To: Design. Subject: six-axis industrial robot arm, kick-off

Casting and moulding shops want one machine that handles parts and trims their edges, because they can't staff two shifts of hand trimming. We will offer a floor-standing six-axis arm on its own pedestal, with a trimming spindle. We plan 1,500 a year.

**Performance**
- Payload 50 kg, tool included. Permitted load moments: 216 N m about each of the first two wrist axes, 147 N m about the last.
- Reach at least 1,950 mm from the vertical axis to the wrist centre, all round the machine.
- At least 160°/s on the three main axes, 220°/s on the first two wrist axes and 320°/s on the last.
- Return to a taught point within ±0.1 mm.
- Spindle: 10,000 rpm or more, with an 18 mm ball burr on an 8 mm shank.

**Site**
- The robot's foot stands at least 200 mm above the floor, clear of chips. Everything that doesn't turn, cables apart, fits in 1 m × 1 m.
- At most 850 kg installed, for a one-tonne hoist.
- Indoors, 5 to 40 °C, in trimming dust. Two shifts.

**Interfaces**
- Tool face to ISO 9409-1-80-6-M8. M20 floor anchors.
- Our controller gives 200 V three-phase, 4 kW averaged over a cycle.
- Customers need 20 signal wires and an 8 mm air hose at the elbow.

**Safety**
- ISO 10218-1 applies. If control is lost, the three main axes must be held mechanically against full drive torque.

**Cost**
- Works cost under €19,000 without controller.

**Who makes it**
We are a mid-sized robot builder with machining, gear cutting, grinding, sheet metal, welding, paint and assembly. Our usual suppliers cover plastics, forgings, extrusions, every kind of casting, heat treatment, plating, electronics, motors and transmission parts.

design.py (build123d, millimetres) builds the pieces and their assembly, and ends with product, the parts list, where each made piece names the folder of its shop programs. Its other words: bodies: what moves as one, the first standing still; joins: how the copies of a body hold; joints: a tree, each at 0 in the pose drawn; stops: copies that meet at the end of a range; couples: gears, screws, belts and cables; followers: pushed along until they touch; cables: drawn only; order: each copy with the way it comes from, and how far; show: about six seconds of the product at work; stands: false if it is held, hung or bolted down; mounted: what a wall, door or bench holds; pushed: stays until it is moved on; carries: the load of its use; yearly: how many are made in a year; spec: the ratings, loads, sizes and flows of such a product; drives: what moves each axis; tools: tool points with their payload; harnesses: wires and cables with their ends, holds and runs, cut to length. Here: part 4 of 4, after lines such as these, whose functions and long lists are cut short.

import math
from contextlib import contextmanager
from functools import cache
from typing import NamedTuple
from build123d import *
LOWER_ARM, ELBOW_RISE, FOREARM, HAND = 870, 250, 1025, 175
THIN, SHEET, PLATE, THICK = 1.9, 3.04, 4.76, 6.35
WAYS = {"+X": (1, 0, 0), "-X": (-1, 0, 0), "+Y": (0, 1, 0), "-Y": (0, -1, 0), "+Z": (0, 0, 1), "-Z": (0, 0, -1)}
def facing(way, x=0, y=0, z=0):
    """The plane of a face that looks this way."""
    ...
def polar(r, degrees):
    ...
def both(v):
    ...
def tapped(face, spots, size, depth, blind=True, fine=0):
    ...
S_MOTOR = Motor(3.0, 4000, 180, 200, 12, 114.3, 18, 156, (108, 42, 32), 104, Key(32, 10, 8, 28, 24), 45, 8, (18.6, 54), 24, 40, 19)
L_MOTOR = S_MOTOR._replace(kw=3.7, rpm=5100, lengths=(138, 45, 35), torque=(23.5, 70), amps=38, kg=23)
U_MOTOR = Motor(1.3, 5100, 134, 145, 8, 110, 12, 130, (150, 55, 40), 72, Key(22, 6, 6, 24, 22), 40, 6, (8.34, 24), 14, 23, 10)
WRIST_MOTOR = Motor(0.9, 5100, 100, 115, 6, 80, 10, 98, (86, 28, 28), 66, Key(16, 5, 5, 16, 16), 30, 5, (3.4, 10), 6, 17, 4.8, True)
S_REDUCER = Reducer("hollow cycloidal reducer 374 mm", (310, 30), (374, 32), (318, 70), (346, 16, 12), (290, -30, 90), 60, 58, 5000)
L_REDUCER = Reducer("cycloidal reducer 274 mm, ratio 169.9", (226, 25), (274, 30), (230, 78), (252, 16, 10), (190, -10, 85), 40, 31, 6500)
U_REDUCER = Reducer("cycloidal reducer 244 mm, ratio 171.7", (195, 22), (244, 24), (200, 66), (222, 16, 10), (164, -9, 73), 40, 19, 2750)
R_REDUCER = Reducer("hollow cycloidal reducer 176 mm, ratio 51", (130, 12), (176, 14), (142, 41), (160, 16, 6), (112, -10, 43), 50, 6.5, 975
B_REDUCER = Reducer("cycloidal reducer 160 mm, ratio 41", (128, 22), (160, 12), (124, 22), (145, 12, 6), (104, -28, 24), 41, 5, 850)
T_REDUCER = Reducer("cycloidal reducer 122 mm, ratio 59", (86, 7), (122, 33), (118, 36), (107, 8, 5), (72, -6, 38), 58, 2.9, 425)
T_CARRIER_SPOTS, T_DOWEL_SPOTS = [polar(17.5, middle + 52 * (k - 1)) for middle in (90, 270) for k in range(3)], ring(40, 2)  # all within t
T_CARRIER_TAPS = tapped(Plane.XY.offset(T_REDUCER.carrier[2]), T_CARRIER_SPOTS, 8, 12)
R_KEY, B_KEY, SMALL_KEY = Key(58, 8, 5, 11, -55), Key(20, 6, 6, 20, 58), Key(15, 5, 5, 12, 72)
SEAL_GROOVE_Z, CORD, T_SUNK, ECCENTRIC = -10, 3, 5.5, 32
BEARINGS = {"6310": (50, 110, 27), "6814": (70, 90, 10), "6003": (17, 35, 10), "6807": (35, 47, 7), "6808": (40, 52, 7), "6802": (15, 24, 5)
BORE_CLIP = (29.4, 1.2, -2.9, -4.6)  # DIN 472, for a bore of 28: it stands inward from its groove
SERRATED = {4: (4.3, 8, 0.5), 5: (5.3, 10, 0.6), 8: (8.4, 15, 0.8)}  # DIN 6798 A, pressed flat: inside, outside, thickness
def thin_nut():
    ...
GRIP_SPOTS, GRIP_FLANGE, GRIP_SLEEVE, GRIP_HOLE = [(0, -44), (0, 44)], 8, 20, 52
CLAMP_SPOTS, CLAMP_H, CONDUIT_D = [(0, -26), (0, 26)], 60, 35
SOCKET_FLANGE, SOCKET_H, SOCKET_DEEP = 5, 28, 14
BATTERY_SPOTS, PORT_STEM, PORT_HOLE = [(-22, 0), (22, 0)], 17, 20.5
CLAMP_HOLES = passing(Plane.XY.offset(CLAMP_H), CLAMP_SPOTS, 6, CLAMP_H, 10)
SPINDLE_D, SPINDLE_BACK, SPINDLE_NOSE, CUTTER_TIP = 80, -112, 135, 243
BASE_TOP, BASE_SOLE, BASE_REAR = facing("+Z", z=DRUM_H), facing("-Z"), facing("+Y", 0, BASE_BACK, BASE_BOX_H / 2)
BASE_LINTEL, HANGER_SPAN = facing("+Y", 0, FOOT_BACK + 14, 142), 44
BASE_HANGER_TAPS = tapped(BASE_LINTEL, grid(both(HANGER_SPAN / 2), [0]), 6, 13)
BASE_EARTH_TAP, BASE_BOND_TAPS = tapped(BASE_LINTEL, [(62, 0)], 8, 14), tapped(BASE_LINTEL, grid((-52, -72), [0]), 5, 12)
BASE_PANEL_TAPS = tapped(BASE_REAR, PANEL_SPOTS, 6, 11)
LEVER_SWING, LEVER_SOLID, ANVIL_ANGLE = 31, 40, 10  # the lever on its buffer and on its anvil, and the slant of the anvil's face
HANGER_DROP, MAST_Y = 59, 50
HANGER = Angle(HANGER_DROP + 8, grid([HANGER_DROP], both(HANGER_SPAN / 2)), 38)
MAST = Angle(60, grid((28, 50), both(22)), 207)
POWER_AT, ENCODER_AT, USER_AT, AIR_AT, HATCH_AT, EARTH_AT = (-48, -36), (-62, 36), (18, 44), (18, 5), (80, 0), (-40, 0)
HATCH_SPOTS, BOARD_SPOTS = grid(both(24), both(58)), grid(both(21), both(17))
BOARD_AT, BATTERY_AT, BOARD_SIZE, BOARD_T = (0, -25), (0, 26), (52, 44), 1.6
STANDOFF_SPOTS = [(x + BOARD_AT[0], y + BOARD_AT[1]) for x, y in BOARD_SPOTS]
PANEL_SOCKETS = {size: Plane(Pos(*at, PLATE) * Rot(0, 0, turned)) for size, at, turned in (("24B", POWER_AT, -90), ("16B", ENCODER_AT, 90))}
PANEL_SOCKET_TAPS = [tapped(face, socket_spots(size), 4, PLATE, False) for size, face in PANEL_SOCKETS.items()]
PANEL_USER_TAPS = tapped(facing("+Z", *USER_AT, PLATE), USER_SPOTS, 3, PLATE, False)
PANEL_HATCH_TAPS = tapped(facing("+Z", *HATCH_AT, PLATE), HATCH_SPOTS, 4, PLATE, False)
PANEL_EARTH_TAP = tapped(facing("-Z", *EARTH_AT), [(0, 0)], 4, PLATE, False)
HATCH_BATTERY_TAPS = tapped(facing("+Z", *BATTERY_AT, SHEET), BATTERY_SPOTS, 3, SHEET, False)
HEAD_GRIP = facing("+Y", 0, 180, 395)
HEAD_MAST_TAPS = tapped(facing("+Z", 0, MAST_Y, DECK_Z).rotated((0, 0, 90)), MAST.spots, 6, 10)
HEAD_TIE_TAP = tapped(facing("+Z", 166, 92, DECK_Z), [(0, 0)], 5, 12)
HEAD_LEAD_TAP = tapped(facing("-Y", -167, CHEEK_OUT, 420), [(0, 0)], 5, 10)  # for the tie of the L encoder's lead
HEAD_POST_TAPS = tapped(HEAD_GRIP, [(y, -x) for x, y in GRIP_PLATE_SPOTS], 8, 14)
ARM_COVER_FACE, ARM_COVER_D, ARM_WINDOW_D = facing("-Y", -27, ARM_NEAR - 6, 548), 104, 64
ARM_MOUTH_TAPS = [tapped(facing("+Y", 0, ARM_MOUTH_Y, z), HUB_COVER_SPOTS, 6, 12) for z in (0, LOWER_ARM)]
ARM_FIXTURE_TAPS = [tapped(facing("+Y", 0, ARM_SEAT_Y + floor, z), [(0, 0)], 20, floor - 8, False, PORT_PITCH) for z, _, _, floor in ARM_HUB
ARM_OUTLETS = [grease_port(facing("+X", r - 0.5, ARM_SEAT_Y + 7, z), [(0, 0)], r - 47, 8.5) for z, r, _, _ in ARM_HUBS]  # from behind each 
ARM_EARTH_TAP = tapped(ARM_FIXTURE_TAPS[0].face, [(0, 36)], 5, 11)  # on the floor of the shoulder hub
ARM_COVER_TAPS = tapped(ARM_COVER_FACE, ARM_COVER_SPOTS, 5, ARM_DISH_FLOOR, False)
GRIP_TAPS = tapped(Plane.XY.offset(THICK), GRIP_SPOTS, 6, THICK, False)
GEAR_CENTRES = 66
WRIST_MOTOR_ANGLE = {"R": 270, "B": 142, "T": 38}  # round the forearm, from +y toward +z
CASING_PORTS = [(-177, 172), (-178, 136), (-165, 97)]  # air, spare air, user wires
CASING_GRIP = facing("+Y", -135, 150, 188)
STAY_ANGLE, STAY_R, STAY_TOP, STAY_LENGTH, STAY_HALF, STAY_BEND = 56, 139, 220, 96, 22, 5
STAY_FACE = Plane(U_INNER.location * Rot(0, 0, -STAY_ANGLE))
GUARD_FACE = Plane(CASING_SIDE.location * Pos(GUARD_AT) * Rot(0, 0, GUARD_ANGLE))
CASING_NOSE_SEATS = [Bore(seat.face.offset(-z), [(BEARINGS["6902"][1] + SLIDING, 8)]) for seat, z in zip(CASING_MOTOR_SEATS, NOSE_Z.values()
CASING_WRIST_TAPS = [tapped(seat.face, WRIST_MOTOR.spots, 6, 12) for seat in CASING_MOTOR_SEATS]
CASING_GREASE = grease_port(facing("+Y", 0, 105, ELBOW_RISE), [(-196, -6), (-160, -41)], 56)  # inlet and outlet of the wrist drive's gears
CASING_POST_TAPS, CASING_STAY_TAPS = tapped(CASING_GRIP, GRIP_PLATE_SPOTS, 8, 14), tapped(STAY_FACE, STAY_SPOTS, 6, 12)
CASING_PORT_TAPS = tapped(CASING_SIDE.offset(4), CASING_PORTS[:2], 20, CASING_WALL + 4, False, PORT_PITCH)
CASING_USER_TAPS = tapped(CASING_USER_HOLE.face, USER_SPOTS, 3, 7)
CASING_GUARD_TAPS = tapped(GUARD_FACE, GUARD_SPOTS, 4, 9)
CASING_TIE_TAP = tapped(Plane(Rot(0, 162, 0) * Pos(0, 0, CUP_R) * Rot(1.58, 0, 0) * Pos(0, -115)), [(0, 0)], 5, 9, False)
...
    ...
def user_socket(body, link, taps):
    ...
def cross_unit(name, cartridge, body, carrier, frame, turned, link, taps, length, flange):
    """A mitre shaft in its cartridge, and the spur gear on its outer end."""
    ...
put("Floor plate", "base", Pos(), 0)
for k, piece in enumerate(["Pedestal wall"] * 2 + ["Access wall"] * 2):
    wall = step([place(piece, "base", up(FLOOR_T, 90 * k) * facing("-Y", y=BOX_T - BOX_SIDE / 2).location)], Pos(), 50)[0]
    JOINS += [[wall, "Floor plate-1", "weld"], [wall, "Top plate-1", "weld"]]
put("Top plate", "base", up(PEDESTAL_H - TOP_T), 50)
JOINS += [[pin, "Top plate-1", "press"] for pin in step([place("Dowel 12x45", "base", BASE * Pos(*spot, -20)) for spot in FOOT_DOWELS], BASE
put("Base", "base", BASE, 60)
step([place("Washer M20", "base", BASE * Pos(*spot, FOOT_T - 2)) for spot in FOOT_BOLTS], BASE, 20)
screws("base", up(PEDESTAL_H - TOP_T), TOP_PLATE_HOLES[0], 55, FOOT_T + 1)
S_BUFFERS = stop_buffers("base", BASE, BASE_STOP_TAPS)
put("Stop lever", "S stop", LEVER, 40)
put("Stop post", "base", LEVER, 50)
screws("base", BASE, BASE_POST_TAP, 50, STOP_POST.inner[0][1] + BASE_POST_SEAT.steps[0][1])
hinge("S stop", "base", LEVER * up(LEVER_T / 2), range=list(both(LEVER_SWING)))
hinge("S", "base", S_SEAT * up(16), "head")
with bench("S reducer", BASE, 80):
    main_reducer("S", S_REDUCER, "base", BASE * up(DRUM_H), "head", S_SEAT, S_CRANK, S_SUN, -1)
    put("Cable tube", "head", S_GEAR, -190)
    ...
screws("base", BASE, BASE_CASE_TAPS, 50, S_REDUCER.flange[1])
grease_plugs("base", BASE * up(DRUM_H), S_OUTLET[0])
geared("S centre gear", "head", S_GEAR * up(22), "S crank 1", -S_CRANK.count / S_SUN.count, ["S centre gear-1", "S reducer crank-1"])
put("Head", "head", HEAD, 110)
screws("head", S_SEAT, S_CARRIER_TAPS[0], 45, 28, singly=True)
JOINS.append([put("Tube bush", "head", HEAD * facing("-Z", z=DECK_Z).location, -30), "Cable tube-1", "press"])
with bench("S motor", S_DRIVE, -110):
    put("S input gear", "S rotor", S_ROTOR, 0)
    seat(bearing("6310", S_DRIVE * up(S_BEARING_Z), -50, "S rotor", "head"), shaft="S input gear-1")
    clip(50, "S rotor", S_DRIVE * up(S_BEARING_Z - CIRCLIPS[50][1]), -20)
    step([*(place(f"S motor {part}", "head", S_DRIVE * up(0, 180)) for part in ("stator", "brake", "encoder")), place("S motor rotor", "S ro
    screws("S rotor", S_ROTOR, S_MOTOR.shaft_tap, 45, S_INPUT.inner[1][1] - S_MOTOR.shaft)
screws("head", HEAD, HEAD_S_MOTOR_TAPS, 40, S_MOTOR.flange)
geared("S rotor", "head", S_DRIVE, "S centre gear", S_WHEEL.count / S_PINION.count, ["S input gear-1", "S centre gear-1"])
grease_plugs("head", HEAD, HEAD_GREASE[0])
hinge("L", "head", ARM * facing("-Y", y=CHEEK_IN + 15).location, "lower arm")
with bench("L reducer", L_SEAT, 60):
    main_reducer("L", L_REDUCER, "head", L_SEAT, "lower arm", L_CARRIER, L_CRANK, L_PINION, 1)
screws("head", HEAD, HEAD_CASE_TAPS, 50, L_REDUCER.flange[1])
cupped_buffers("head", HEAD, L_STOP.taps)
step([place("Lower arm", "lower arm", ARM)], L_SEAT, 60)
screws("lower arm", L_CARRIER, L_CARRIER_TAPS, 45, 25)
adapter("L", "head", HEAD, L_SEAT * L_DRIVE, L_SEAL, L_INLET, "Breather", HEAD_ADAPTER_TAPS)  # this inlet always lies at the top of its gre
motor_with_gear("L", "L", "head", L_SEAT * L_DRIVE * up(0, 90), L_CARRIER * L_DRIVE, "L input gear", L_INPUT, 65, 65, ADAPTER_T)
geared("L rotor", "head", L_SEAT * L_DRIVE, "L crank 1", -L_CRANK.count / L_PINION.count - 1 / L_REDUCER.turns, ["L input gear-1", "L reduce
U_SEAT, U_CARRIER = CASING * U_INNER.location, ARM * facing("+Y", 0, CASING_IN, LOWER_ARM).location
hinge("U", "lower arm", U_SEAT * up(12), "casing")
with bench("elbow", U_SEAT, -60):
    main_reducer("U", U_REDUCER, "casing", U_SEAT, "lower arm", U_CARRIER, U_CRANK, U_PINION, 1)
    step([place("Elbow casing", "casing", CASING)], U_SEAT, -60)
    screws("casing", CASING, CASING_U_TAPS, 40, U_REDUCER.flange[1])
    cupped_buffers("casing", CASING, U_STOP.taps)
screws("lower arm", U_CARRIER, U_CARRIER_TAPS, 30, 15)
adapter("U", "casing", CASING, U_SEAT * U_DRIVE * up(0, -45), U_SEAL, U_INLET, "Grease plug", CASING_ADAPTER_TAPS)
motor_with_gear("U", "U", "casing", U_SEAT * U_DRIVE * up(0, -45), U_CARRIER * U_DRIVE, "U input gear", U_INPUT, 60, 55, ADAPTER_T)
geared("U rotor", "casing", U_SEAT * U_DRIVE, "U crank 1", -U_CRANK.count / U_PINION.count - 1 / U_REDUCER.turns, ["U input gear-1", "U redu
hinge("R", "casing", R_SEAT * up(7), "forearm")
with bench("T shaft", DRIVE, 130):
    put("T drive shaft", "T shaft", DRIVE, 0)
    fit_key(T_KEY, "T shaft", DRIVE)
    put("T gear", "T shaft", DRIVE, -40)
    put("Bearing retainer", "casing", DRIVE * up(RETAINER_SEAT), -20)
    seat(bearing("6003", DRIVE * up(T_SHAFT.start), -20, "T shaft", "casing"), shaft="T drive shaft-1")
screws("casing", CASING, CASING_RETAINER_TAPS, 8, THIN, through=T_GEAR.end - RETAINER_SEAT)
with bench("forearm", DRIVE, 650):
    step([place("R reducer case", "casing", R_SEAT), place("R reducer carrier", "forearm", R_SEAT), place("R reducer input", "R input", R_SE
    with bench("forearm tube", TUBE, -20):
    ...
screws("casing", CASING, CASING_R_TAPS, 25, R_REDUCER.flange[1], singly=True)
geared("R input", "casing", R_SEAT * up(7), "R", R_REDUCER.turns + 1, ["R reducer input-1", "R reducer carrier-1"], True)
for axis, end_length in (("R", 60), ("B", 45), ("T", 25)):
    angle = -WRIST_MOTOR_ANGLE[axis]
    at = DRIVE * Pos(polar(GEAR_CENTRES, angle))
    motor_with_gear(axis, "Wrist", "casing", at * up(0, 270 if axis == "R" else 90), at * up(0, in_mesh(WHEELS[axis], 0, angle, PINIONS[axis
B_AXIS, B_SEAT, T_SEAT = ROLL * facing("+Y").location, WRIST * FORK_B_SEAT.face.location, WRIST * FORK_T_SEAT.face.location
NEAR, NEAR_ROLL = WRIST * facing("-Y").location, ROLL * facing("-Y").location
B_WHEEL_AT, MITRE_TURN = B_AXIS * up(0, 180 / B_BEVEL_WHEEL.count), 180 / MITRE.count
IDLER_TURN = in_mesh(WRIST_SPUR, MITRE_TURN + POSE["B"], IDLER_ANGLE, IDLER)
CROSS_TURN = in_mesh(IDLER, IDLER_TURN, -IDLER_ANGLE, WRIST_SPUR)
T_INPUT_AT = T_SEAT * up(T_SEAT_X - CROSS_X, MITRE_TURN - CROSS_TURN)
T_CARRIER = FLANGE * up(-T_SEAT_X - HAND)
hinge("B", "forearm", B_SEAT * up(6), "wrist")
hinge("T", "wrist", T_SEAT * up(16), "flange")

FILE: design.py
with bench("wrist", TUBE, -130):
    put("Wrist base", "forearm", ROLL, 0)
    grease_plugs("forearm", ROLL, WRIST_BASE_GREASE[0])
    shim(52, "forearm", TUBE * up(B_BEVEL_SHANK.outer[1][1] - SHIM), 120)
    with bench("bevel pinions", TUBE, 150):
        put("B bevel pinion", "B shaft", TUBE, 0)
        seat(bearing("6808", TUBE * up(BEARING_SPACER.start - BEARINGS["6808"][2]), 150, "B shaft", "forearm"), shaft="B bevel pinion-1")
        put("Bearing spacer", "B shaft", TUBE, 140)
        seat(bearing("6808", TUBE * up(BEARING_SPACER.end), 50, "B shaft", "forearm"), shaft="B bevel pinion-1")
        put("Spiral ring 40", "B shaft", TUBE * up(BEARING_SPACER.end + BEARINGS["6808"][2]), 40)
        seat(bearing("6802", TUBE * up(B_BEVEL_SHANK.inner[0][1]), 15, "T shaft", "B shaft"), housing="B bevel pinion-1")
        shim(24, "B shaft", TUBE * up(B_BEVEL_NOSE[1] - SHIM), -25)
        with bench("T bevel shaft", TUBE, -200):
            put("T bevel shaft", "T shaft", TUBE, 0)
            seat(bearing("6802", TUBE * up(T_BEVEL_SHANK.outer[0][1]), 190, "T shaft", "B shaft"), shaft="T bevel shaft-1")
        shim(15, "T shaft", TUBE * up(B_BEVEL_SHANK.end), 45)
        clip(15, "T shaft", TUBE * up(B_BEVEL_SHANK.end + SHIM), 45)
        JOINS.append([put("B coupling", "B shaft", TUBE * up(B_COUPLING_Z), 70), "B bevel pinion-1", "press"])
        JOINS.append([put("T coupling", "T shaft", TUBE * up(T_COUPLING_Z), 40), "T bevel shaft-1", "press"])
    shim(70, "forearm", TUBE * up(WRIST_HOUSING.start - SHIM), 120)
    put("Wrist housing", "forearm", TUBE, 120)
    screws("forearm", TUBE, HOUSING_TAPS[1], 30, WRIST_FLANGE_T, singly=True)
    grease_plugs("forearm", TUBE, HOUSING_GREASE[0])
    step([place("Wrist body", "wrist", WRIST)], T_SEAT, 150)
    with bench("B reducer", B_AXIS, 70):
        step([place("B reducer case", "wrist", B_SEAT), place("B reducer carrier", "forearm", B_AXIS * up(FORK_FAR)), place("B reducer input", "B input", B_WHEEL_AT * up(FORK_FAR))], B_AXIS, 0)
        with bench("B bevel wheel", B_AXIS, -45):
            put("B bevel wheel", "B input", B_WHEEL_AT, 0)
            shim(20, "B input", B_WHEEL_AT * up(B_WHEEL_SHANK.outer[1][1]), 45)
            fit_key(B_KEY, "B input", B_WHEEL_AT)
        screws("B input", B_WHEEL_AT, B_WHEEL_TAP, 16, 6 + SHIM)
    screws("forearm", ROLL, WRIST_BASE_B_TAPS, 60, 49)
    put("B cover", "wrist", B_SEAT * up(B_REDUCER.flange[1]), 30)
    screws("wrist", WRIST, FORK_B_TAPS, 30, B_REDUCER.flange[1] + B_COVER_HOLES.depth)
    cross_unit("first cross", "Bearing cartridge", "T cross 1", "forearm", NEAR_ROLL, MITRE_TURN, ROLL, WRIST_BASE_T_TAPS, 35, CARTRIDGE_HOLES.depth)
    lip_seal(FORK_SEAL, "wrist", NEAR * up(-FORK_NEAR - FORK_BEARING_SEAT.steps[1][1]), 50, "Wrist body-1")
    seat(bearing("6912", NEAR * up(-FORK_NEAR - BEARINGS["6912"][2]), 40, "forearm", "wrist"), "Bearing cartridge-1", "Wrist body-1")
    cross_unit("second cross", "Cross cartridge", "T cross 2", "wrist", NEAR * Pos(CROSS_X, 0), CROSS_TURN, WRIST, FORK_CROSS_TAPS, 16, CROSS_CARTRIDGE_HOLES.depth)
    put("Idler stud", "wrist", NEAR * Pos(IDLER_AT), 25)
    with bench("idler", NEAR, 25):
        put("Idler gear", "T idler", NEAR * Pos(IDLER_AT) * up(0, IDLER_TURN), 0)
        seat(bearing("6001", NEAR * Pos(*IDLER_AT, IDLER.start), -15, "wrist", "T idler"), housing="Idler gear-1")
        put("Bore circlip 28", "T idler", NEAR * Pos(*IDLER_AT, IDLER.start - BORE_CLIP[1]), -10)
    put("Washer M5", "wrist", NEAR * Pos(*IDLER_AT, IDLER_BEARING_END), 10)
    screws("wrist", WRIST, FORK_IDLER_TAP, 30, IDLER_BEARING_END + IDLER_WASHER[2] + FORK_NEAR)
    put("Gear cover", "wrist", NEAR * up(-FORK_NEAR), 30)
    screws("wrist", WRIST, FORK_COVER_TAPS, 16, GEAR_COVER_SEAT)
    for taps in (GEAR_COVER_INLET[0], GEAR_COVER_OUTLET):
        grease_plugs("wrist", PLACES["Gear cover"][0], taps)
    with bench("T reducer", T_SEAT, 35):
        step([place("T reducer case", "wrist", T_SEAT), place("T reducer carrier", "flange", T_CARRIER), place("T reducer input", "T input", T_INPUT_AT * up(CROSS_X - T_SEAT_X))], T_SEAT, 0)
        with bench("T input bevel", T_SEAT, -30):
            put("T input bevel", "T input", T_INPUT_AT, 0)
            shim(15, "T input", T_INPUT_AT * up(T_INPUT_SHANK.outer[0][1]), 30)
            fit_key(T_INPUT_KEY, "T input", T_INPUT_AT)
        screws("T input", T_INPUT_AT, T_INPUT_TAP, 12, 5 + SHIM)
    screws("wrist", WRIST, FORK_T_TAPS, 40, T_REDUCER.body[1] - T_SUNK)
    pins = step([place("Dowel 8x20", "flange", FLANGE * Pos(*spot, FLANGE_SEAT - 9)) for spot in T_DOWEL_SPOTS], FLANGE, 15)
    JOINS += [[pin, "T reducer carrier-1", "press"] for pin in pins]
    put("Tool flange", "flange", FLANGE, 15)
    grease_plugs("flange", FLANGE, FLANGE_GREASE)
    screws("flange", T_CARRIER, T_CARRIER_TAPS, 16, FLANGE_SCREW_HOLES.depth - FLANGE_SCREW_HOLES.sunk[1])
screws("forearm", TUBE, HOUSING_TAPS[0], 30, FOREARM_FLANGE, singly=True)
# The wrist is coupled: the B train also turns with R, and the T train with R and B. Each couple follows its own axis alone
geared("B input", "forearm", B_SEAT, "B", -B_REDUCER.turns, ["B reducer input-1", "B reducer case-1"], True)
geared("B shaft", "forearm", TUBE * up(95), "B input", -B_BEVEL_WHEEL.count / B_BEVEL_PINION.count, ["B bevel pinion-1", "B bevel wheel-1"])
geared("T input", "flange", T_SEAT * up(6), "T", T_REDUCER.turns, ["T reducer input-1", "T reducer carrier-1"], True)
geared("T cross 2", "wrist", NEAR * Pos(CROSS_X, 0, CARTRIDGE_MIDDLE), "T input", -1 - 1 / T_REDUCER.turns, ["Cross bevel shaft-2", "T input bevel-1"])
geared("T idler", "wrist", NEAR * Pos(*IDLER_AT, IDLER.start + 4), "T cross 2", -WRIST_SPUR.count / IDLER.count, ["Idler gear-1", "Wrist spur gear-2"])
geared("T cross 1", "forearm", NEAR * up(CARTRIDGE_MIDDLE), "T idler", -IDLER.count / WRIST_SPUR.count, ["Wrist spur gear-1", "Idler gear-1"])
geared("T shaft", "forearm", TUBE * up(95), "T cross 1", -1, ["T bevel shaft-1", "Cross bevel shaft-1"])
for axis, drive, sign in (("R", "R input", -1), ("B", "B shaft", 1), ("T", "T shaft", 1)):
    geared(f"{axis} rotor", "casing", DRIVE * Pos(polar(GEAR_CENTRES, -WRIST_MOTOR_ANGLE[axis])), drive, sign * WHEELS[axis].count / PINIONS[axis].count, [f"{axis} pinion-1", f"{axis} gear-1"])

# Plugs, and what the harness is laid against
grease_plugs("casing", CASING, CASING_GREASE[0])
grease_plugs("wrist", WRIST, FORK_GREASE[0])
grease_plugs("wrist", PLACES["B cover"][0], B_COVER_GREASE)

for taps, (outlet, _) in zip(ARM_FIXTURE_TAPS, ARM_OUTLETS):
    put("Hub plug", "lower arm", ARM * taps.face.location, 130)
    grease_plugs("lower arm", ARM, outlet)
GRIPS = {
    "post": ("head", HEAD * HEAD_GRIP.location * up(0, -90)),
    "shoulder": ("lower arm", ARM * ARM_MOUTH_TAPS[0].face.location),
    "elbow": ("lower arm", ARM * ARM_MOUTH_TAPS[1].face.location),
    "casing": ("casing", CASING * CASING_GRIP.location),
}
for (body, frame), link, taps in ((GRIPS["post"], HEAD, HEAD_POST_TAPS), (GRIPS["casing"], CASING, CASING_POST_TAPS)):
    put("Grip plate", body, frame, 30)
    screws(body, link, taps, 16, THICK)
STAY = CASING * STAY_FACE.location
put("Cable stay", "casing", STAY, 15)
screws("casing", CASING, CASING_STAY_TAPS, 14, PLATE)

# The harness is laid now, through the open base, hubs and arm window; its earth screws, its split clamps, the covers and the ports follow
earth_screws("base", BASE, BASE_EARTH_TAP, 12)
earth_screws("base", BASE, BASE_BOND_TAPS, 10)
earth_screws("lower arm", ARM, ARM_EARTH_TAP, 10)
with bench("hanger", BASE, 0, path=[[0, 20, 13.5], [0, 130, 0]]):  # closed on the trunk outside the window, and pushed in with it
    BASE_CLAMP = trunk_clamp("Harness hanger", HANGER, "base", BASE * Plane(BASE_LINTEL.origin - (0, 0, HANGER_DROP), x_dir=WAYS["+Z"], z_dir=WAYS["+Y"]).location)
screws("base", BASE, BASE_HANGER_TAPS, 16, THICK)
MAST_CLAMP = trunk_clamp("Harness mast", MAST, "head", HEAD * HEAD_MAST_TAPS.face.location)
screws("head", HEAD, HEAD_MAST_TAPS, 14, THICK)
for taps in ARM_MOUTH_TAPS:
    for turned in (0, 180):
        put("Hub cover", "lower arm", ARM * taps.face.location * up(0, turned), 15)
    screws("lower arm", ARM, taps, 16, THICK)
for body, frame in GRIPS.values():
    put("Harness grip", body, frame * up(THICK), 30)
    screws(body, frame, GRIP_TAPS, 14, GRIP_FLANGE)
for piece, spot in zip(("Air port", "Blanking plug"), CASING_PORT_TAPS.spots):
    put(piece, "casing", CASING * CASING_PORT_TAPS.face.location * Pos(spot), 30)
user_socket("casing", CASING, CASING_USER_TAPS)
put("Lead guard", "casing", CASING * GUARD_FACE.location, 20)
screws("casing", CASING, CASING_GUARD_TAPS, 12, PLATE)
put("Arm cover", "lower arm", ARM * ARM_COVER_FACE.location, 20)
screws("lower arm", ARM, ARM_COVER_TAPS, 12, THIN)

# Connector plate and battery
PANEL = BASE * BASE_REAR.location
HATCH = PANEL * Pos(*HATCH_AT, PLATE)
BOARD = HATCH * facing("-Z", *BOARD_AT, SHEET - 8).location
with bench("connector plate", PANEL, 40):
    put("Connector plate", "base", PANEL, 0)
    for piece, taps in zip(("Power socket", "Encoder socket"), PANEL_SOCKET_TAPS):
        put(piece, "base", PANEL * taps.face.location, 25)
        screws("base", PANEL, taps, 10, SOCKET_FLANGE)
    put("Air port", "base", PANEL * Pos(*AIR_AT, PLATE), 30)
    put(bought("Lock nut M20", "ISO4035 M20x1.5", thin_nut), "base", PANEL * facing("-Z", *AIR_AT).location, 25)
    user_socket("base", PANEL, PANEL_USER_TAPS)
    earth_screws("base", PANEL, PANEL_EARTH_TAP, 5)
screws("base", BASE, BASE_PANEL_TAPS, 12, PLATE)
with bench("battery", PANEL, 35):
    put("Battery cover", "base", HATCH, 0)
    JOINS += [[post, "Battery cover-1", "press"] for post in step([place("Standoff", "base", HATCH * facing("-Z", *spot, SHEET).location) for spot in STANDOFF_SPOTS], HATCH, 15)]  # self-clinching
    put("Battery board", "base", BOARD, 15)
    screws("base", BOARD, tapped(Plane.XY, BOARD_SPOTS, 3, 0), 6, BOARD_T)
    put("Battery pack", "base", HATCH * facing("-Z", *BATTERY_AT).location, 15)
    screws("base", HATCH, HATCH_BATTERY_TAPS._replace(face=facing("-Z", *BATTERY_AT)), 5, 2)
screws("base", PANEL, PANEL_HATCH_TAPS, 8, SHEET)

# Spindle, its column and the conduit's clamps
JOINS.append([put("Dowel 8x20", "flange", FLANGE * Pos(*FLANGE_DOWEL, -11), 20), "Tool flange-1", "press"])
put("Tool adapter", "flange", FLANGE, 20)
screws("flange", FLANGE, FLANGE_TAPS, 16, ADAPTER_TOP - ADAPTER_FLANGE_HOLES.sunk[1])
with bench("tool", FLANGE, 20):
    put("Tool column", "flange", FLANGE, 0)
    put("Column cap", "flange", FLANGE, -20)
    screws("flange", FLANGE, COLUMN_TAPS[0], 20, CAP_HOLES[1].depth - CAP_HOLES[1].sunk[1])
    put("Spindle plate", "flange", FLANGE, 20)
    screws("flange", FLANGE, COLUMN_TAPS[1], 25, SPINDLE_PLATE_HOLES[1].depth - SPINDLE_PLATE_HOLES[1].sunk[1])
    put("Spindle clamp", "flange", FLANGE, 20)
    screws("flange", FLANGE, BLOCK_TAPS, 30, CLAMP_FOOT - COLUMN_TOP, singly=True)
screws("flange", FLANGE, ADAPTER_CAP_TAPS, 25, COLUMN_FOOT - ADAPTER_TOP, singly=True)
step([place("Spindle body", "flange", SPINDLE_AXIS), place("Spindle rotor", "spindle", SPINDLE_AXIS)], SPINDLE_AXIS, -240)
screws("flange", FLANGE, BLOCK_PINCH_TAPS, 30, BLOCK_EAR)
for piece in ("Collet", "Collet nut", "Burr"):
    put(piece, "spindle", SPINDLE_AXIS, 30)
JOINS += [["Spindle clamp-1", "Spindle body-1", "clamp"], ["Collet-1", "Burr-1", "clamp"]]
hinge("spindle", "flange", SPINDLE_AXIS)
put("Conduit holder", "forearm", TUBE * FOREARM_PAD.location * up(0, 90), 30)
screws("forearm", TUBE, FOREARM_PAD_TAPS, 14, 4)
for piece, body, link, tap, turned in (("Guide ring", "forearm", TUBE, HOUSING_TIE_TAP, 90), ("Tie mount", "head", HEAD, HEAD_TIE_TAP, 0),
                                       ("Tie mount", "head", HEAD, HEAD_LEAD_TAP, -30), ("Guide ring", "casing", CASING, CASING_TIE_TAP, 0)):
    put(piece, body, link * tap.face.location * up(0, turned), 15)
    screws(body, link, tap, 14, 6)
put("Conduit clamp", "flange", FLANGE * COLUMN_CLAMP_TAPS.face.location, 30)
screws("flange", FLANGE, COLUMN_CLAMP_TAPS, CLAMP_H, CLAMP_H - CLAMP_HOLES.sunk[1])


# ================================================================ Wiring
# Rails, all from the controller's cabinet, whose breakers guard them and whose stop button and contactors cut the drives and drop the brakes:
#   200 V three-phase from six servo amplifiers, through the power socket and loose PTFE cores, which bear the joints' twist: S 24 A, L 38 A, U 14 A, R, B and T 6 A each
#   protective earth to each motor's frame, and in 16 mm2 to the earth screw in the base's casting, from which the lower arm and the connector plate are bonded
#   24 V, 1 A from six brake outputs, through the same socket
#   5 V, 0.2 A and a serial link from six encoder inputs, through the encoder socket and one screened cable of three twisted pairs an encoder; each screen has its own contact
#   3.6 V from the battery pack, through the battery board and the third pair of each encoder's cable
#   220 V, 5 A from the spindle's inverter, through the lower arm to a plug pair at the elbow, and on through the tool's own lead
#   23 user wires of 2 A and an air hose from the base's connector plate to the elbow
ENDS, HOLDS, RUNS, WIRES, LEADS, POWER_CORES, SIGNAL_CORES = {}, {}, [], [], [], [], []


def mouth(copy, frame, by, **facts):
    return {"on": copy, "by": by, "at": point(frame), "out": heading(frame), "row": heading(frame, 0, 1, 0), **facts}


def gripped(copy, at, along):
    """A split clamp that is closed round the harness once this is laid."""
    return {"by": copy, "at": at, "along": along, "after": copy}


def earth_lug(copy, link, taps, out, k=0):
    """A ring lug on the serrated washer of an earth screw; out: the way of its wire along the face."""
    face = link * taps.face.location
    return {"on": copy, "by": f"ring M{taps.d}", "at": point(face, *taps.spots[k], SERRATED[taps.d][2]), "out": heading(face, *out, 0), "row": heading(face)}


def led(frame, *points):
    return [point(frame, *p) for p in points]


def run(start, length, points, end, cover=None):
    via = [start, length, *points, end]
    RUNS.append({"via": via, "cover": cover} if cover else via)


# The power socket's rating is that of its largest contacts, which are L's; those of S and U bear 40 A, and the rest 10 A
for name, piece, face, poles, amps, mm2 in (("power", "Power socket", PANEL_SOCKETS["24B"], 37, 70, 16), ("signal", "Encoder socket", PANEL_SOCKETS["16B"], 40, 10, 2.5)):
    inside = PANEL * face.location * facing("-Z", z=-SOCKET_DEEP).location * up(0, 90)
    ENDS[name] = mouth("Connector plate-1", inside, f"heavy-duty {poles}", drawn=f"{piece}-1", amps=amps, mm2=mm2, keyed="by its size")
for end, link, frames, number in (
    ("base", "Connector plate-1", [PANEL * facing("-Z", *spot, PLATE - PORT_STEM).location for spot in (AIR_AT, USER_AT)], 2),
    ("elbow", "Elbow casing-1", [CASING * CASING_PORT_TAPS.face.location * facing("-Z", *spot, -PORT_STEM).location for spot in CASING_PORTS[::2]], 1),
):
    ENDS[f"{end} air"] = mouth(f"Air port-{number}", frames[0], "fitting")
    ENDS[f"{end} user"] = mouth(link, frames[1], "push-pull 24", drawn=f"User socket-{number}", fitted_in_place=True, amps=3, mm2=0.5)
ENDS["battery"] = {"board": "Battery board-1", "ref": "J3"}
ENDS["earth"] = earth_lug("Screw M8x12-1", BASE, BASE_EARTH_TAP, (0, 1))
ENDS["base bond"] = earth_lug("Base-1", BASE, BASE_BOND_TAPS, (0, 1))
ENDS["arm bond"] = earth_lug("Lower arm-1", ARM, ARM_EARTH_TAP, (1, 0))
ENDS["strip"] = {"by": "strip", "at": point(BASE, -70, 322, 36), "along": heading(BASE, 1, 0, 0)}  # the encoder cables' jackets end here, clear of the motor cores

HOLDS["base"] = gripped("Harness clamp-1", point(BASE_CLAMP, z=CLAMP_H / 2), heading(BASE, 0, -1, 0))
HOLDS["mast"] = gripped("Harness clamp-2", point(MAST_CLAMP, z=CLAMP_H / 2), heading(HEAD))
for k, (name, (_, frame)) in enumerate(GRIPS.items()):
    HOLDS[name] = gripped(f"Harness grip-{k + 1}", point(frame, z=THICK - 6), heading(frame, z=(-1) ** k))
HOLDS["fan"] = {"at": point(CASING, 20, 84, 198), "along": heading(CASING, 1, 0, 0)}
HOLDS["under stay"] = {"tie": "Cable stay-1", "at": point(STAY, STAY_TOP - 8, 0, -76), "along": heading(STAY, z=-1)}
for k, (name, frame) in enumerate(zip(("rear", "cheek"), PLACES["Tie mount"]), 1):
    HOLDS[name] = {"tie": f"Tie mount-{k}", "at": point(frame, z=15.5), "along": heading(frame, 1, 0, 0)}

# The trunk: up the hollow S axis, in loops that end on the L and U axes, and through the lower arm between them
run("power", 215, led(BASE, (-30, 335, 135), (-5, 335, 85)), "base", "ties")
run("strip", 105, [], "base")
run("base air", 112, [], "base")
run("base user", 170, led(BASE, (40, 335, 40), (45, 310, 30)), "base", "sleeve")
run("signal", 130, led(BASE, (-75, 345, 70), (-105, 330, 55)), "strip", "twisted")
run("battery", 330, led(BASE, (40, 315, 150), (-60, 300, 130), (-105, 312, 65)), "strip", "twisted")
run("power", 300, led(BASE, (-20, 315, 160), (70, 310, 140), (85, 280, 85)), "earth")
run("base bond", 220, led(BASE, (-58, 262, 90), (-55, 305, 70), (-20, 320, 60)), "base")
# At S it makes one wide bend, clear of the floor, and then stands on the axis, led by the tube's two bushes: about 260 degrees a metre, where its cables bear 410
run("base", 715, led(BASE, (0, 190, 42), (0, 105, 30), (0, 25, 62), (0, -3, 140), (0, 0, 240)), "mast", "sleeve")
# Outside the castings a closed, abrasion-proof polyurethane sleeve for 600 V is its second insulation; the grips clamp the sleeve's ends with the bundle
run("mast", 475, led(HEAD, (-38, 8, 563), (-78, 0, 512), (-78, 25, 430), (-60, 75, 395), (-20, 112, 393)), "post", "sleeve")
run("post", 535, led(HEAD, (-12, 290, 402), (-120, 385, 468), (-230, 300, 534)), "shoulder", "sleeve")
run("shoulder", 130, led(ARM, (15, 170, -10), (40, 140, -32)), "arm bond")
run("shoulder", 990, led(ARM, (0, 170, 18), (0, 150, 75), (-20, 160, 435), (0, 150, LOWER_ARM - 75), (0, 170, LOWER_ARM - 18)), "elbow", "sleeve")
run("elbow", 640, led(CASING, (-8, 295, 11), (-68, 355, 94), (-130, 275, 181)), "casing", "sleeve")
run("casing", 205, led(CASING, (-115, 95, 190), (-60, 78, 195)), "fan", "sleeve")
run("fan", 590, led(CASING, (146, 22, 148), (100, -70, 155), (0, -85, 165), (-130, -78, 168), (-168, -85, 172)), "elbow air")
run("fan", 660, led(CASING, (136, 22, 134), (95, -70, 142), (0, -88, 145), (-140, -85, 145), (-188, -65, 118), (-172, -62, 96)), "elbow user", "sleeve")

# Each motor: its copy, the hold that it branches from, its cores' size among 18 loaded ones, and the ways of its power and encoder leads
FIRST_BRAKE_PIN, FRAME_PIN = 25, 37
ENCODER_PINS = (1, 2, 3, 4, 7, 5, 6)  # supply pair, serial pair, the screen's drain wire, battery pair
for k, (axis, role, number, hold, mm2, power, signal) in enumerate((
    ("S", "S", 1, "mast", 10, (355, led(HEAD, (-28, -5, 553), (-65, -70, 515), (-35, -135, 482))), (215, led(HEAD, (-28, 15, 558), (-58, -12, 540), (-25, -35, 516)))),
    ("L", "L", 1, "mast", 16, (530, led(HEAD, (-30, -5, 553), (-70, -60, 470), (-100, -135, 388), (-122, -208, 385))),
     (480, [*led(HEAD, (-30, 0, 558), (-75, -60, 485), (-100, -135, 405), (-115, -200, 398)), "cheek", 110])),
    ("U", "U", 1, "under stay", 4, (240, []), (295, [])),
    ("R", "Wrist", 1, "fan", 0.75, (170, led(CASING, (92, 42, 212))), (175, led(CASING, (95, 45, 192)))),
    ("B", "Wrist", 2, "fan", 0.75, (225, led(CASING, (100, 15, 232))), (250, led(CASING, (110, 15, 258)))),
    ("T", "Wrist", 3, "fan", 0.75, (145, led(CASING, (82, 68, 226))), (195, led(CASING, (105, 68, 252)))),
)):
    frame, motor = PLACES[f"{role} motor stator"][number - 1], MOTORS[role]
    for end, part, by, socket, way, cover in zip(("motor", "encoder"), ("brake", "encoder"), (f"M{motor.plug} 6", "M12 8"), motor.sockets(), (power, signal), ("sleeve", None)):
        ENDS[f"{axis} {end}"] = mouth(f"{role} motor {part}-{number}", frame * socket.location, by, keyed=f"marked {axis}, and cut to reach no other")
        run(hold, *way, f"{axis} {end}", cover)
    cores = [(f"{axis} phase {n}", 4 * k + n, f"{mm2} mm2 {colour}", motor.amps) for n, colour in enumerate(("red", "white", "black"), 1)]
    cores += [("PE", 4 * k + 4, f"{mm2} mm2 green-yellow", 0)]
    cores += [(f"{axis} brake {pole}", FIRST_BRAKE_PIN + 2 * k + n, f"0.5 mm2 {colour}", 1) for n, (pole, colour) in enumerate((("+", "brown"), ("-", "blue")))]
    WIRES += [[net, f"power.{contact}", f"{axis} motor.{n}", f"{size} PTFE flex 600 V", amps] for n, (net, contact, size, amps) in enumerate(cores, 1)]
    POWER_CORES += cores
    serial = [(f"{axis} 5V", "red", 0.2), (f"{axis} 0V", "black", 0.2), (f"{axis} data +", "blue", 0.02), (f"{axis} data -", "white", 0.02), (f"{axis} screen", "grey", 0)]
    backup = [("VBAT", "orange", 0.001), ("GND", "brown", 0.001)]
    contacts = [*(f"signal.{5 * k + n}" for n in range(1, 6)), *(f"battery.{2 * k + n}" for n in (1, 2))]
    pairs = [[net, str(7 * k + n), str(pin), colour, amps] for n, ((net, colour, amps), pin) in enumerate(zip(serial + backup, ENCODER_PINS), 1)]
    LEADS.append({"kind": "3x2x0.25 screened robot cable", "d": 4.8, "from": "strip", "to": f"{axis} encoder", "cores": pairs})
    WIRES += [[net, contact, f"strip.{core}", f"AWG24 {colour} PTFE", amps] for contact, (net, core, _, colour, amps) in zip(contacts, pairs)]
    SIGNAL_CORES.append([(net, 5 * k + n, colour, amps) for n, (net, colour, amps) in enumerate(serial, 1)])
for end, way in (("S motor", heading(HEAD, 0, -1, 0)), ("L motor", heading(HEAD, 1, 0, 0)), ("L encoder", heading(HEAD, 1, 0, 0)), ("U motor", heading(U_SEAT)), ("U encoder", heading(U_SEAT))):
    ENDS[end].update(exit=way, row=list(Vector(way).cross(Vector(ENDS[end]["out"]))))
WIRES.append(["PE", f"power.{FRAME_PIN}", "earth.1", "16 mm2 green-yellow PTFE flex"])
WIRES.append(["PE", "base bond.1", "arm bond.1", "4 mm2 green-yellow PTFE flex"])  # as large as the largest phase in the arm
POWER_CORES.append(("PE", FRAME_PIN, "16 mm2 green-yellow", 0))
WIRES += [[f"user {n}", f"base user.{n}", f"elbow user.{n}", "0.5 mm2 grey PTFE", 2] for n in range(1, 24)]
LEADS.append({"kind": "PU hose 8x5", "d": 8, "from": "base air", "to": "elbow air"})

# The spindle's supply: in conduit from its inverter to the head, and with the trunk to a plug pair on the cable stay
SPINDLE_CABLE = {"kind": "4x0.75 screened PTFE robot cable", "d": 6}
SPINDLE_CORES = [*([f"spindle phase {n}", str(n), str(n), colour, 5] for n, colour in enumerate(("red", "white", "black"), 1)), ["PE", "4", "4", "green-yellow", 0]]
TOOL_PLUG = STAY * Pos(STAY_TOP + PLATE + 20, 0, -7)
ENDS["inverter"] = {"by": "open", "body": "head", "at": point(HEAD, 295, 92, 358), "out": heading(HEAD, -1, 0, -0.1)}
TOOL_PAIR = {"by": "M17 4", "body": "casing", "at": point(TOOL_PLUG), "row": heading(CASING)}
ENDS["tool"] = {**TOOL_PAIR, "out": heading(TOOL_PLUG), "exit": heading(CASING, -1, 0, 0), "mates": "Tool lead.elbow"}
run("inverter", 137, [], "rear")
run("rear", 230, led(HEAD, (60, 100, 375)), "post")
run("fan", 185, [], "under stay", "sleeve")
run("fan", 120, [], "tool")
LEADS.append({**SPINDLE_CABLE, "from": "inverter", "to": "tool", "cores": SPINDLE_CORES})

# The tool's lead wears first, and is renewed by itself; its conduit has slack for the whole travel of R, B and T
ELBOW_LOOP = [(131, -170, 193), (145, -290, 96), (145, -290, -9), (114, -190, -84), (75, -115, -141), (20, -115, -159), (-77, -131, -178), (-134, -179, -138), (-196, -243, -47), (-241, -275, 53), (-262, -243, 156), (-286, -163, 256), (-325, -45, 342), (-375, -3, 358), (-430, 0, 358)]
WRIST_LOOP = [(-700, 0, 356), (-740, 0, 357), (-800, 0, 358), (-901, -10, 379), (-1082, -40, 400), (-1257, -90, 405), (-1373, -140, 391), (-1440, -180, 341), (-1463, -210, 263), (-1448, -230, 184), (-1400, -235, 115), (-1328, -215, 82), (-1241, -160, 74)]
TOOL_LOOP = [(60, 72, 78), (92, 75, 112), (60, 75, 146), (-40, 75, 155), (-150, 68, 185), (-235, 50, 215), (-250, 15, 242)]
COLUMN_CLAMP = PLACES["Conduit clamp"][0]
TOOL_LEAD = {
    "name": "Tool lead",
    "ends": {"elbow": {**TOOL_PAIR, "out": heading(TOOL_PLUG, z=-1), "mates": "Manipulator.tool"},
             "spindle": mouth("Spindle body-1", SPINDLE_AXIS * facing("-Z", z=SPINDLE_BACK - 14).location, "M17 4")},
    "holds": {"stay": {"tie": "Cable stay-1", "at": point(TOOL_PLUG, z=-77), "along": heading(STAY, z=-1)},
              "column": gripped("Conduit clamp-1", point(COLUMN_CLAMP, z=CLAMP_H / 2), heading(COLUMN_CLAMP, 1, 0, 0))},
    "runs": [["elbow", 25, "stay"], {"via": ["stay", 3180, *led(CASING, *ELBOW_LOOP, *WRIST_LOOP), "column"], "cover": "conduit 26"}, ["column", 615, *led(FLANGE, *TOOL_LOOP), "spindle"]],
    "cables": [{**SPINDLE_CABLE, "from": "elbow", "to": "spindle", "cores": SPINDLE_CORES}],
    "after": "Guide ring-2",
}


def controller_cable(end, socket, size, kind, d, cables, length, way, **cover):
    """Carries the pins of a base socket on toward the controller's cabinet, which is left out."""
    *points, last = led(BASE, *way)
    ends = {"plug": mouth(socket, PANEL * PANEL_SOCKETS[size].location * up(SOCKET_H, 90), ENDS[end]["by"], amps=ENDS[end]["amps"], mm2=ENDS[end]["mm2"], keyed="by its size"),
            "cabinet": {"by": "open", "at": last, "out": heading(BASE, -1, -0.6, -0.3)}}
    leads = [{"kind": kind, "d": d, "from": "plug", "to": "cabinet", "cores": [[net, str(pin), str(pin), core, amps] for net, pin, core, amps in cores]} for cores in cables]
    return {"name": f"Controller {end}", "ends": ends, "runs": [{"via": ["plug", length, *points, "cabinet"], **cover}], "cables": leads}


# The cell's own conduit; the inverter, and the slack on the floor for the whole travel of S, are left out
SITE_LINES = [
    {"d": CONDUIT_D, "finish": "black plastic", "through": [["head", point(HEAD, 285, 92, 358), heading(HEAD, 1, 0, 0)], *(
        ["base", point(HEAD, x, 92, z), heading(HEAD, dx, 0, dz)] for x, z, dx, dz in ((485, 73, 0.15, -1), (590, -168, 1, 0), (663, 52, 0, 1)))]},
]
HARNESSES = [
    {"name": "Manipulator", "after": "Cable stay-1", "ends": ENDS, "holds": HOLDS, "runs": RUNS, "wires": WIRES, "cables": LEADS},
    TOOL_LEAD,
    # A hybrid cable of 5 x 16, 4 x 10, 4 x 4, 12 x 0.75 and 12 x 0.5 mm2, named by one of these sizes
    controller_cable("power", "Power socket-1", "24B", "37x0.75 PTFE hybrid cable", 28, [POWER_CORES], 750, [(-15, 585, 110), (168, 600, -25), (338, 615, -68), (520, 690, -45)]),
    controller_cable("signal", "Encoder socket-1", "16B", "2x2x0.25 screened cable", 4.5, SIGNAL_CORES, 705, [(-30, 545, 45), (198, 570, -40), (338, 585, -68), (520, 660, -45)], cover="sleeve"),
    {"name": "Plate bond", "after": "Cable stay-1",
     "ends": {"base": earth_lug("Base-1", BASE, BASE_BOND_TAPS, (0, 1), 1), "plate": earth_lug("Connector plate-1", PANEL, PANEL_EARTH_TAP, (-1, 0))},
     "runs": [["base", 230, *led(BASE, (-95, 290, 80), (-105, 350, 98)), "plate"]],
     "wires": [["PE", "base.1", "plate.1", "6 mm2 green-yellow flex"]]},
    {"name": "Battery", "after": "Battery pack-1",
     "ends": {"pack": mouth("Battery pack-1", PLACES["Battery pack"][0] * up(18), "lead", pitch=3), "board": {"board": "Battery board-1", "ref": "J1"}},
     "runs": [{"via": ["pack", 60, "board"], "cover": "twisted"}],
     "wires": [["BAT1", "pack.1", "board.1", "AWG24 red", 0.01], ["GND", "pack.2", "board.2", "AWG24 black", 0.01]]},
]


def drive(axis, stator, rotor, motor, reducer, speed, **more):
    """What a motor gives at its joint, through all its gearing at 85 %; the controller holds the peak to what the reducer permits."""
    ratio, name = 1, f"{axis} rotor"
    while name != axis:
        stage = next(c for c in COUPLES if c["follows"] == name)
        ratio, name = ratio * abs(stage["ratio"]), stage["drive"]
    rated, peak = (int(0.85 * ratio * torque / 10) * 10 for torque in motor.torque)
    return {"joint": axis, "by": [stator, rotor], "rated": rated, "peak": min(peak, reducer.limit), "speed": speed, "brake": True, **more}

def copies(piece):
    shape = SHAPES[piece]()
    return [frame * shape for frame in PLACES[piece]]


if __name__ == "__main__":
    assembly = Compound(children=[
        *copies("Floor plate"),  # Floor plate
        *copies("Pedestal wall"),  # Pedestal wall
        *copies("Access wall"),  # Access wall
        *copies("Top plate"),  # Top plate
        *copies("Base"),  # Base
        *copies("Stop lever"),  # Stop lever
        *copies("Stop post"),  # Stop post
        *copies("Cable tube"),  # Cable tube
        *copies("S centre gear"),  # S centre gear
        *copies("Head"),  # Head
        *copies("S input gear"),  # S input gear
        *copies("Stop cup"),  # Stop cup
        *copies("Lower arm"),  # Lower arm
        *copies("L adapter"),  # L adapter
        *copies("L input gear"),  # L input gear
        *copies("Elbow casing"),  # Elbow casing
        *copies("U adapter"),  # U adapter
        *copies("U input gear"),  # U input gear
        *copies("T drive shaft"),  # T drive shaft
        *copies("T gear"),  # T gear
        *copies("Bearing retainer"),  # Bearing retainer
        *copies("Forearm"),  # Forearm
        *copies("R gear"),  # R gear
        *copies("Shaft carrier"),  # Shaft carrier
        *copies("B drive tube"),  # B drive tube
        *copies("B gear"),  # B gear
        *copies("R pinion"),  # R pinion
        *copies("B pinion"),  # B pinion
        *copies("T pinion"),  # T pinion
        *copies("Wrist base"),  # Wrist base
        *copies("B bevel pinion"),  # B bevel pinion
        *copies("Bearing spacer"),  # Bearing spacer
        *copies("T bevel shaft"),  # T bevel shaft
        *copies("B coupling"),  # B coupling
        *copies("T coupling"),  # T coupling
        *copies("Wrist housing"),  # Wrist housing
        *copies("Wrist body"),  # Wrist body
        *copies("B bevel wheel"),  # B bevel wheel
        *copies("B cover"),  # B cover
        *copies("Bearing cartridge"),  # Bearing cartridge
        *copies("Cross bevel shaft"),  # Cross bevel shaft
        *copies("Wrist spur gear"),  # Wrist spur gear
        *copies("Cross cartridge"),  # Cross cartridge
        *copies("Idler stud"),  # Idler stud
        *copies("Idler gear"),  # Idler gear
        *copies("Gear cover"),  # Gear cover
        *copies("T input bevel"),  # T input bevel
        *copies("Tool flange"),  # Tool flange
        *copies("Grip plate"),  # Grip plate
        *copies("Cable stay"),  # Cable stay
        *copies("Harness hanger"),  # Harness hanger
        *copies("Harness mast"),  # Harness mast
        *copies("Hub cover"),  # Hub cover
        *copies("Lead guard"),  # Lead guard
        *copies("Arm cover"),  # Arm cover
        *copies("Connector plate"),  # Connector plate
        *copies("Battery cover"),  # Battery cover
        *copies("Battery board"),  # Battery board
        *copies("Tool adapter"),  # Tool adapter
        *copies("Tool column"),  # Tool column
        *copies("Column cap"),  # Column cap
        *copies("Spindle plate"),  # Spindle plate
        *copies("Spindle clamp"),  # Spindle clamp
        *copies("Dowel 12x45"),  # Dowel 12x45
        *copies("Washer M20"),  # Washer M20
        *copies("Stop buffer"),  # Stop buffer
        *copies("S reducer case"),  # S reducer case
        *copies("S reducer carrier"),  # S reducer carrier
        *copies("S reducer crank"),  # S reducer crank
        *copies("O-ring 300"),  # O-ring 300
        *copies("Tube bush"),  # Tube bush
        *copies("Bearing 6814 inner ring"),  # Bearing 6814 inner ring
        *copies("Bearing 6814 outer ring"),  # Bearing 6814 outer ring
        *copies("Circlip 70"),  # Circlip 70
        *copies("O-ring 66"),  # O-ring 66
        *copies("Grease plug"),  # Grease plug
        *copies("Hub plug"),  # Hub plug
        *copies("Breather"),  # Breather
        *copies("Bearing 6310 inner ring"),  # Bearing 6310 inner ring
        *copies("Bearing 6310 outer ring"),  # Bearing 6310 outer ring
        *copies("Circlip 50"),  # Circlip 50
        *copies("S motor stator"),  # S motor stator
        *copies("S motor brake"),  # S motor brake
        *copies("S motor encoder"),  # S motor encoder
        *copies("S motor rotor"),  # S motor rotor
        *copies("L reducer case"),  # L reducer case
        *copies("L reducer carrier"),  # L reducer carrier
        *copies("L reducer crank"),  # L reducer crank
        *copies("O-ring 220"),  # O-ring 220
        *copies("Oil seal 50"),  # Oil seal 50
        *copies("L motor stator"),  # L motor stator
        *copies("L motor brake"),  # L motor brake
        *copies("L motor encoder"),  # L motor encoder
        *copies("L motor rotor"),  # L motor rotor
        *copies("U reducer case"),  # U reducer case
        *copies("U reducer carrier"),  # U reducer carrier
        *copies("U reducer crank"),  # U reducer crank
        *copies("O-ring 190"),  # O-ring 190
        *copies("Oil seal 42"),  # Oil seal 42
        *copies("U motor stator"),  # U motor stator
        *copies("U motor brake"),  # U motor brake
        *copies("U motor encoder"),  # U motor encoder
        *copies("U motor rotor"),  # U motor rotor
        *copies("Key 5x5x12"),  # Key 5x5x12
        *copies("Bearing 6003 inner ring"),  # Bearing 6003 inner ring
        *copies("Bearing 6003 outer ring"),  # Bearing 6003 outer ring
        *copies("R reducer case"),  # R reducer case
        *copies("R reducer carrier"),  # R reducer carrier
        *copies("R reducer input"),  # R reducer input
        *copies("Oil seal 38"),  # Oil seal 38
        *copies("Key 8x5x11"),  # Key 8x5x11
        *copies("Circlip 58"),  # Circlip 58
        *copies("Bearing 6807 inner ring"),  # Bearing 6807 inner ring
        *copies("Bearing 6807 outer ring"),  # Bearing 6807 outer ring
        *copies("Oil seal 35"),  # Oil seal 35
        *copies("Bearing 6803 inner ring"),  # Bearing 6803 inner ring
        *copies("Bearing 6803 outer ring"),  # Bearing 6803 outer ring
        *copies("Snap ring 47"),  # Snap ring 47
        *copies("Circlip 35"),  # Circlip 35
        *copies("Oil seal 19"),  # Oil seal 19
        *copies("Wrist motor stator"),  # Wrist motor stator
        *copies("Wrist motor brake"),  # Wrist motor brake
        *copies("Wrist motor encoder"),  # Wrist motor encoder
        *copies("Wrist motor rotor"),  # Wrist motor rotor
        *copies("Bearing 6902 inner ring"),  # Bearing 6902 inner ring
        *copies("Bearing 6902 outer ring"),  # Bearing 6902 outer ring
        *copies("Shim 52"),  # Shim 52
        *copies("Bearing 6808 inner ring"),  # Bearing 6808 inner ring
        *copies("Bearing 6808 outer ring"),  # Bearing 6808 outer ring
        *copies("Spiral ring 40"),  # Spiral ring 40
        *copies("Bearing 6802 inner ring"),  # Bearing 6802 inner ring
        *copies("Bearing 6802 outer ring"),  # Bearing 6802 outer ring
        *copies("Shim 24"),  # Shim 24
        *copies("Shim 15"),  # Shim 15
        *copies("Circlip 15"),  # Circlip 15
        *copies("Shim 70"),  # Shim 70
        *copies("B reducer case"),  # B reducer case
        *copies("B reducer carrier"),  # B reducer carrier
        *copies("B reducer input"),  # B reducer input
        *copies("Shim 20"),  # Shim 20
        *copies("Key 6x6x20"),  # Key 6x6x20
        *copies("Shim 28"),  # Shim 28
        *copies("Support ring 15"),  # Support ring 15
        *copies("Oil seal 60"),  # Oil seal 60
        *copies("Bearing 6912 inner ring"),  # Bearing 6912 inner ring
        *copies("Bearing 6912 outer ring"),  # Bearing 6912 outer ring
        *copies("Bearing 6001 inner ring"),  # Bearing 6001 inner ring
        *copies("Bearing 6001 outer ring"),  # Bearing 6001 outer ring
        *copies("Bore circlip 28"),  # Bore circlip 28
        *copies("Washer M5"),  # Washer M5
        *copies("T reducer case"),  # T reducer case
        *copies("T reducer carrier"),  # T reducer carrier
        *copies("T reducer input"),  # T reducer input
        *copies("Dowel 8x20"),  # Dowel 8x20
        *copies("Blanking plug"),  # Blanking plug
        *copies("Serrated washer M8"),  # Serrated washer M8
        *copies("Serrated washer M5"),  # Serrated washer M5
        *copies("Harness clamp"),  # Harness clamp
        *copies("Harness grip"),  # Harness grip
        *copies("Air port"),  # Air port
        *copies("User socket"),  # User socket
        *copies("Socket cap"),  # Socket cap
        *copies("Power socket"),  # Power socket
        *copies("Encoder socket"),  # Encoder socket
        *copies("Lock nut M20"),  # Lock nut M20
        *copies("Serrated washer M4"),  # Serrated washer M4
        *copies("Standoff"),  # Standoff
        *copies("Battery pack"),  # Battery pack
        *copies("Spindle body"),  # Spindle body
        *copies("Spindle rotor"),  # Spindle rotor
        *copies("Collet"),  # Collet
        *copies("Collet nut"),  # Collet nut
        *copies("Burr"),  # Burr
        *copies("Conduit holder"),  # Conduit holder
        *copies("Guide ring"),  # Guide ring
        *copies("Tie mount"),  # Tie mount
        *copies("Conduit clamp"),  # Conduit clamp
        *copies("Screw M20x55"),  # Screw M20x55
        *copies("Screw M12x50"),  # Screw M12x50
        *copies("Screw M5x16"),  # Screw M5x16
        *copies("Screw M12x45"),  # Screw M12x45
        *copies("Screw M8x45"),  # Screw M8x45
        *copies("Screw M12x40"),  # Screw M12x40
        *copies("Screw M10x50"),  # Screw M10x50
        *copies("Screw M6x30"),  # Screw M6x30
        *copies("Screw M8x65"),  # Screw M8x65
        *copies("Screw M12x65"),  # Screw M12x65
        *copies("Screw M10x40"),  # Screw M10x40
        *copies("Screw M12x30"),  # Screw M12x30
        *copies("Screw M6x60"),  # Screw M6x60
        *copies("Screw M8x55"),  # Screw M8x55
        *copies("Screw M3x8"),  # Screw M3x8
        *copies("Screw M8x70"),  # Screw M8x70
        *copies("Screw M6x25"),  # Screw M6x25
        *copies("Screw M5x60"),  # Screw M5x60
        *copies("Screw M6x20"),  # Screw M6x20
        *copies("Screw M5x45"),  # Screw M5x45
        *copies("Screw M5x25"),  # Screw M5x25
        *copies("Screw M8x30"),  # Screw M8x30
        *copies("Screw M6x16"),  # Screw M6x16
        *copies("Screw M4x35"),  # Screw M4x35
        *copies("Screw M4x16"),  # Screw M4x16
        *copies("Screw M5x30"),  # Screw M5x30
        *copies("Screw M5x12"),  # Screw M5x12
        *copies("Screw M5x40"),  # Screw M5x40
        *copies("Screw M8x16"),  # Screw M8x16
        *copies("Screw M6x14"),  # Screw M6x14
        *copies("Screw M8x12"),  # Screw M8x12
        *copies("Screw M5x10"),  # Screw M5x10
        *copies("Screw M4x12"),  # Screw M4x12
        *copies("Screw M4x10"),  # Screw M4x10
        *copies("Screw M4x5"),  # Screw M4x5
        *copies("Screw M6x12"),  # Screw M6x12
        *copies("Screw M3x6"),  # Screw M3x6
        *copies("Screw M3x5"),  # Screw M3x5
        *copies("Screw M4x8"),  # Screw M4x8
        *copies("Screw M8x20"),  # Screw M8x20
        *copies("Screw M8x25"),  # Screw M8x25
        *copies("Screw M5x14"),  # Screw M5x14
    ])

product = {
    "name": "Six-axis handling robot, 50 kg, with trimming spindle",
    "yearly": 1500,
    "pieces": PIECES,
    "bodies": BODIES,
    "joins": JOINS,
    "joints": JOINTS,
    "couples": COUPLES,
    "followers": [{"joint": "S stop", "between": ["Stop lever-1", "Head-1"], "pushed": True}],
    "stops": [{"joint": "S stop", "at": at, "between": ["Stop lever-1", buffer]} for at, buffer in zip(both(LEVER_SWING), S_BUFFERS)],
    "drives": [
        drive("S", "S motor stator-1", "S motor rotor-1", S_MOTOR, S_REDUCER, 180),
        drive("L", "L motor stator-1", "L motor rotor-1", L_MOTOR, L_REDUCER, 178),
        drive("U", "U motor stator-1", "U motor rotor-1", U_MOTOR, U_REDUCER, 178),
        drive("R", "Wrist motor stator-1", "Wrist motor rotor-1", WRIST_MOTOR, R_REDUCER, 250),
        drive("B", "Wrist motor stator-2", "Wrist motor rotor-2", WRIST_MOTOR, B_REDUCER, 250, **{"with": "R"}),
        drive("T", "Wrist motor stator-3", "Wrist motor rotor-3", WRIST_MOTOR, T_REDUCER, 360, **{"with": "B"}),  # it turns with R as well
        {"joint": "spindle", "by": ["Spindle body-1", "Spindle rotor-1"], "rated": 0.6, "peak": 0.9, "speed": 6 * SPINDLE_RPM},
    ],
    "tools": [{"on": "Tool flange-1", "at": point(FLANGE), "payload_kg": 50}],
    "carries": [{"on": ["Tool flange-1"], "newtons": 490}],
    "harnesses": HARNESSES,
    "cables": SITE_LINES,
    "order": BENCHES[0],
    "show": [
        {"move": {"S": 35, "L": -25, "U": 15, "R": -40, "B": -20, "spindle": 720}, "seconds": 1.5},
        {"move": {"S": 70, "L": 8, "U": -4, "R": 0, "B": 12, "T": 60, "spindle": 2160}, "seconds": 1.5},
        {"move": {"S": 30, "L": 14, "U": 8, "B": 6, "T": -60, "spindle": 4320}, "seconds": 2},
        {"move": {"S": 0, "L": 0, "U": 0, "B": 0, "T": 0, "spindle": 5760}, "seconds": 1.5},
    ],
    "stands": False,
    "mounted": ["Floor plate-1"],
    "spec": {
        "grams": 733000,  # the robot's 550 kg, and by estimate 173 kg of pedestal and 10 kg of tool
        "volts": 200,
        "watts": 4000,
        "mates": [["Tool flange-1", "PCD 80"]],
        "loads": [{"joint": "R", "newton_metres": 216}, {"joint": "B", "newton_metres": 216}, {"joint": "T", "newton_metres": 147}],
    },
}
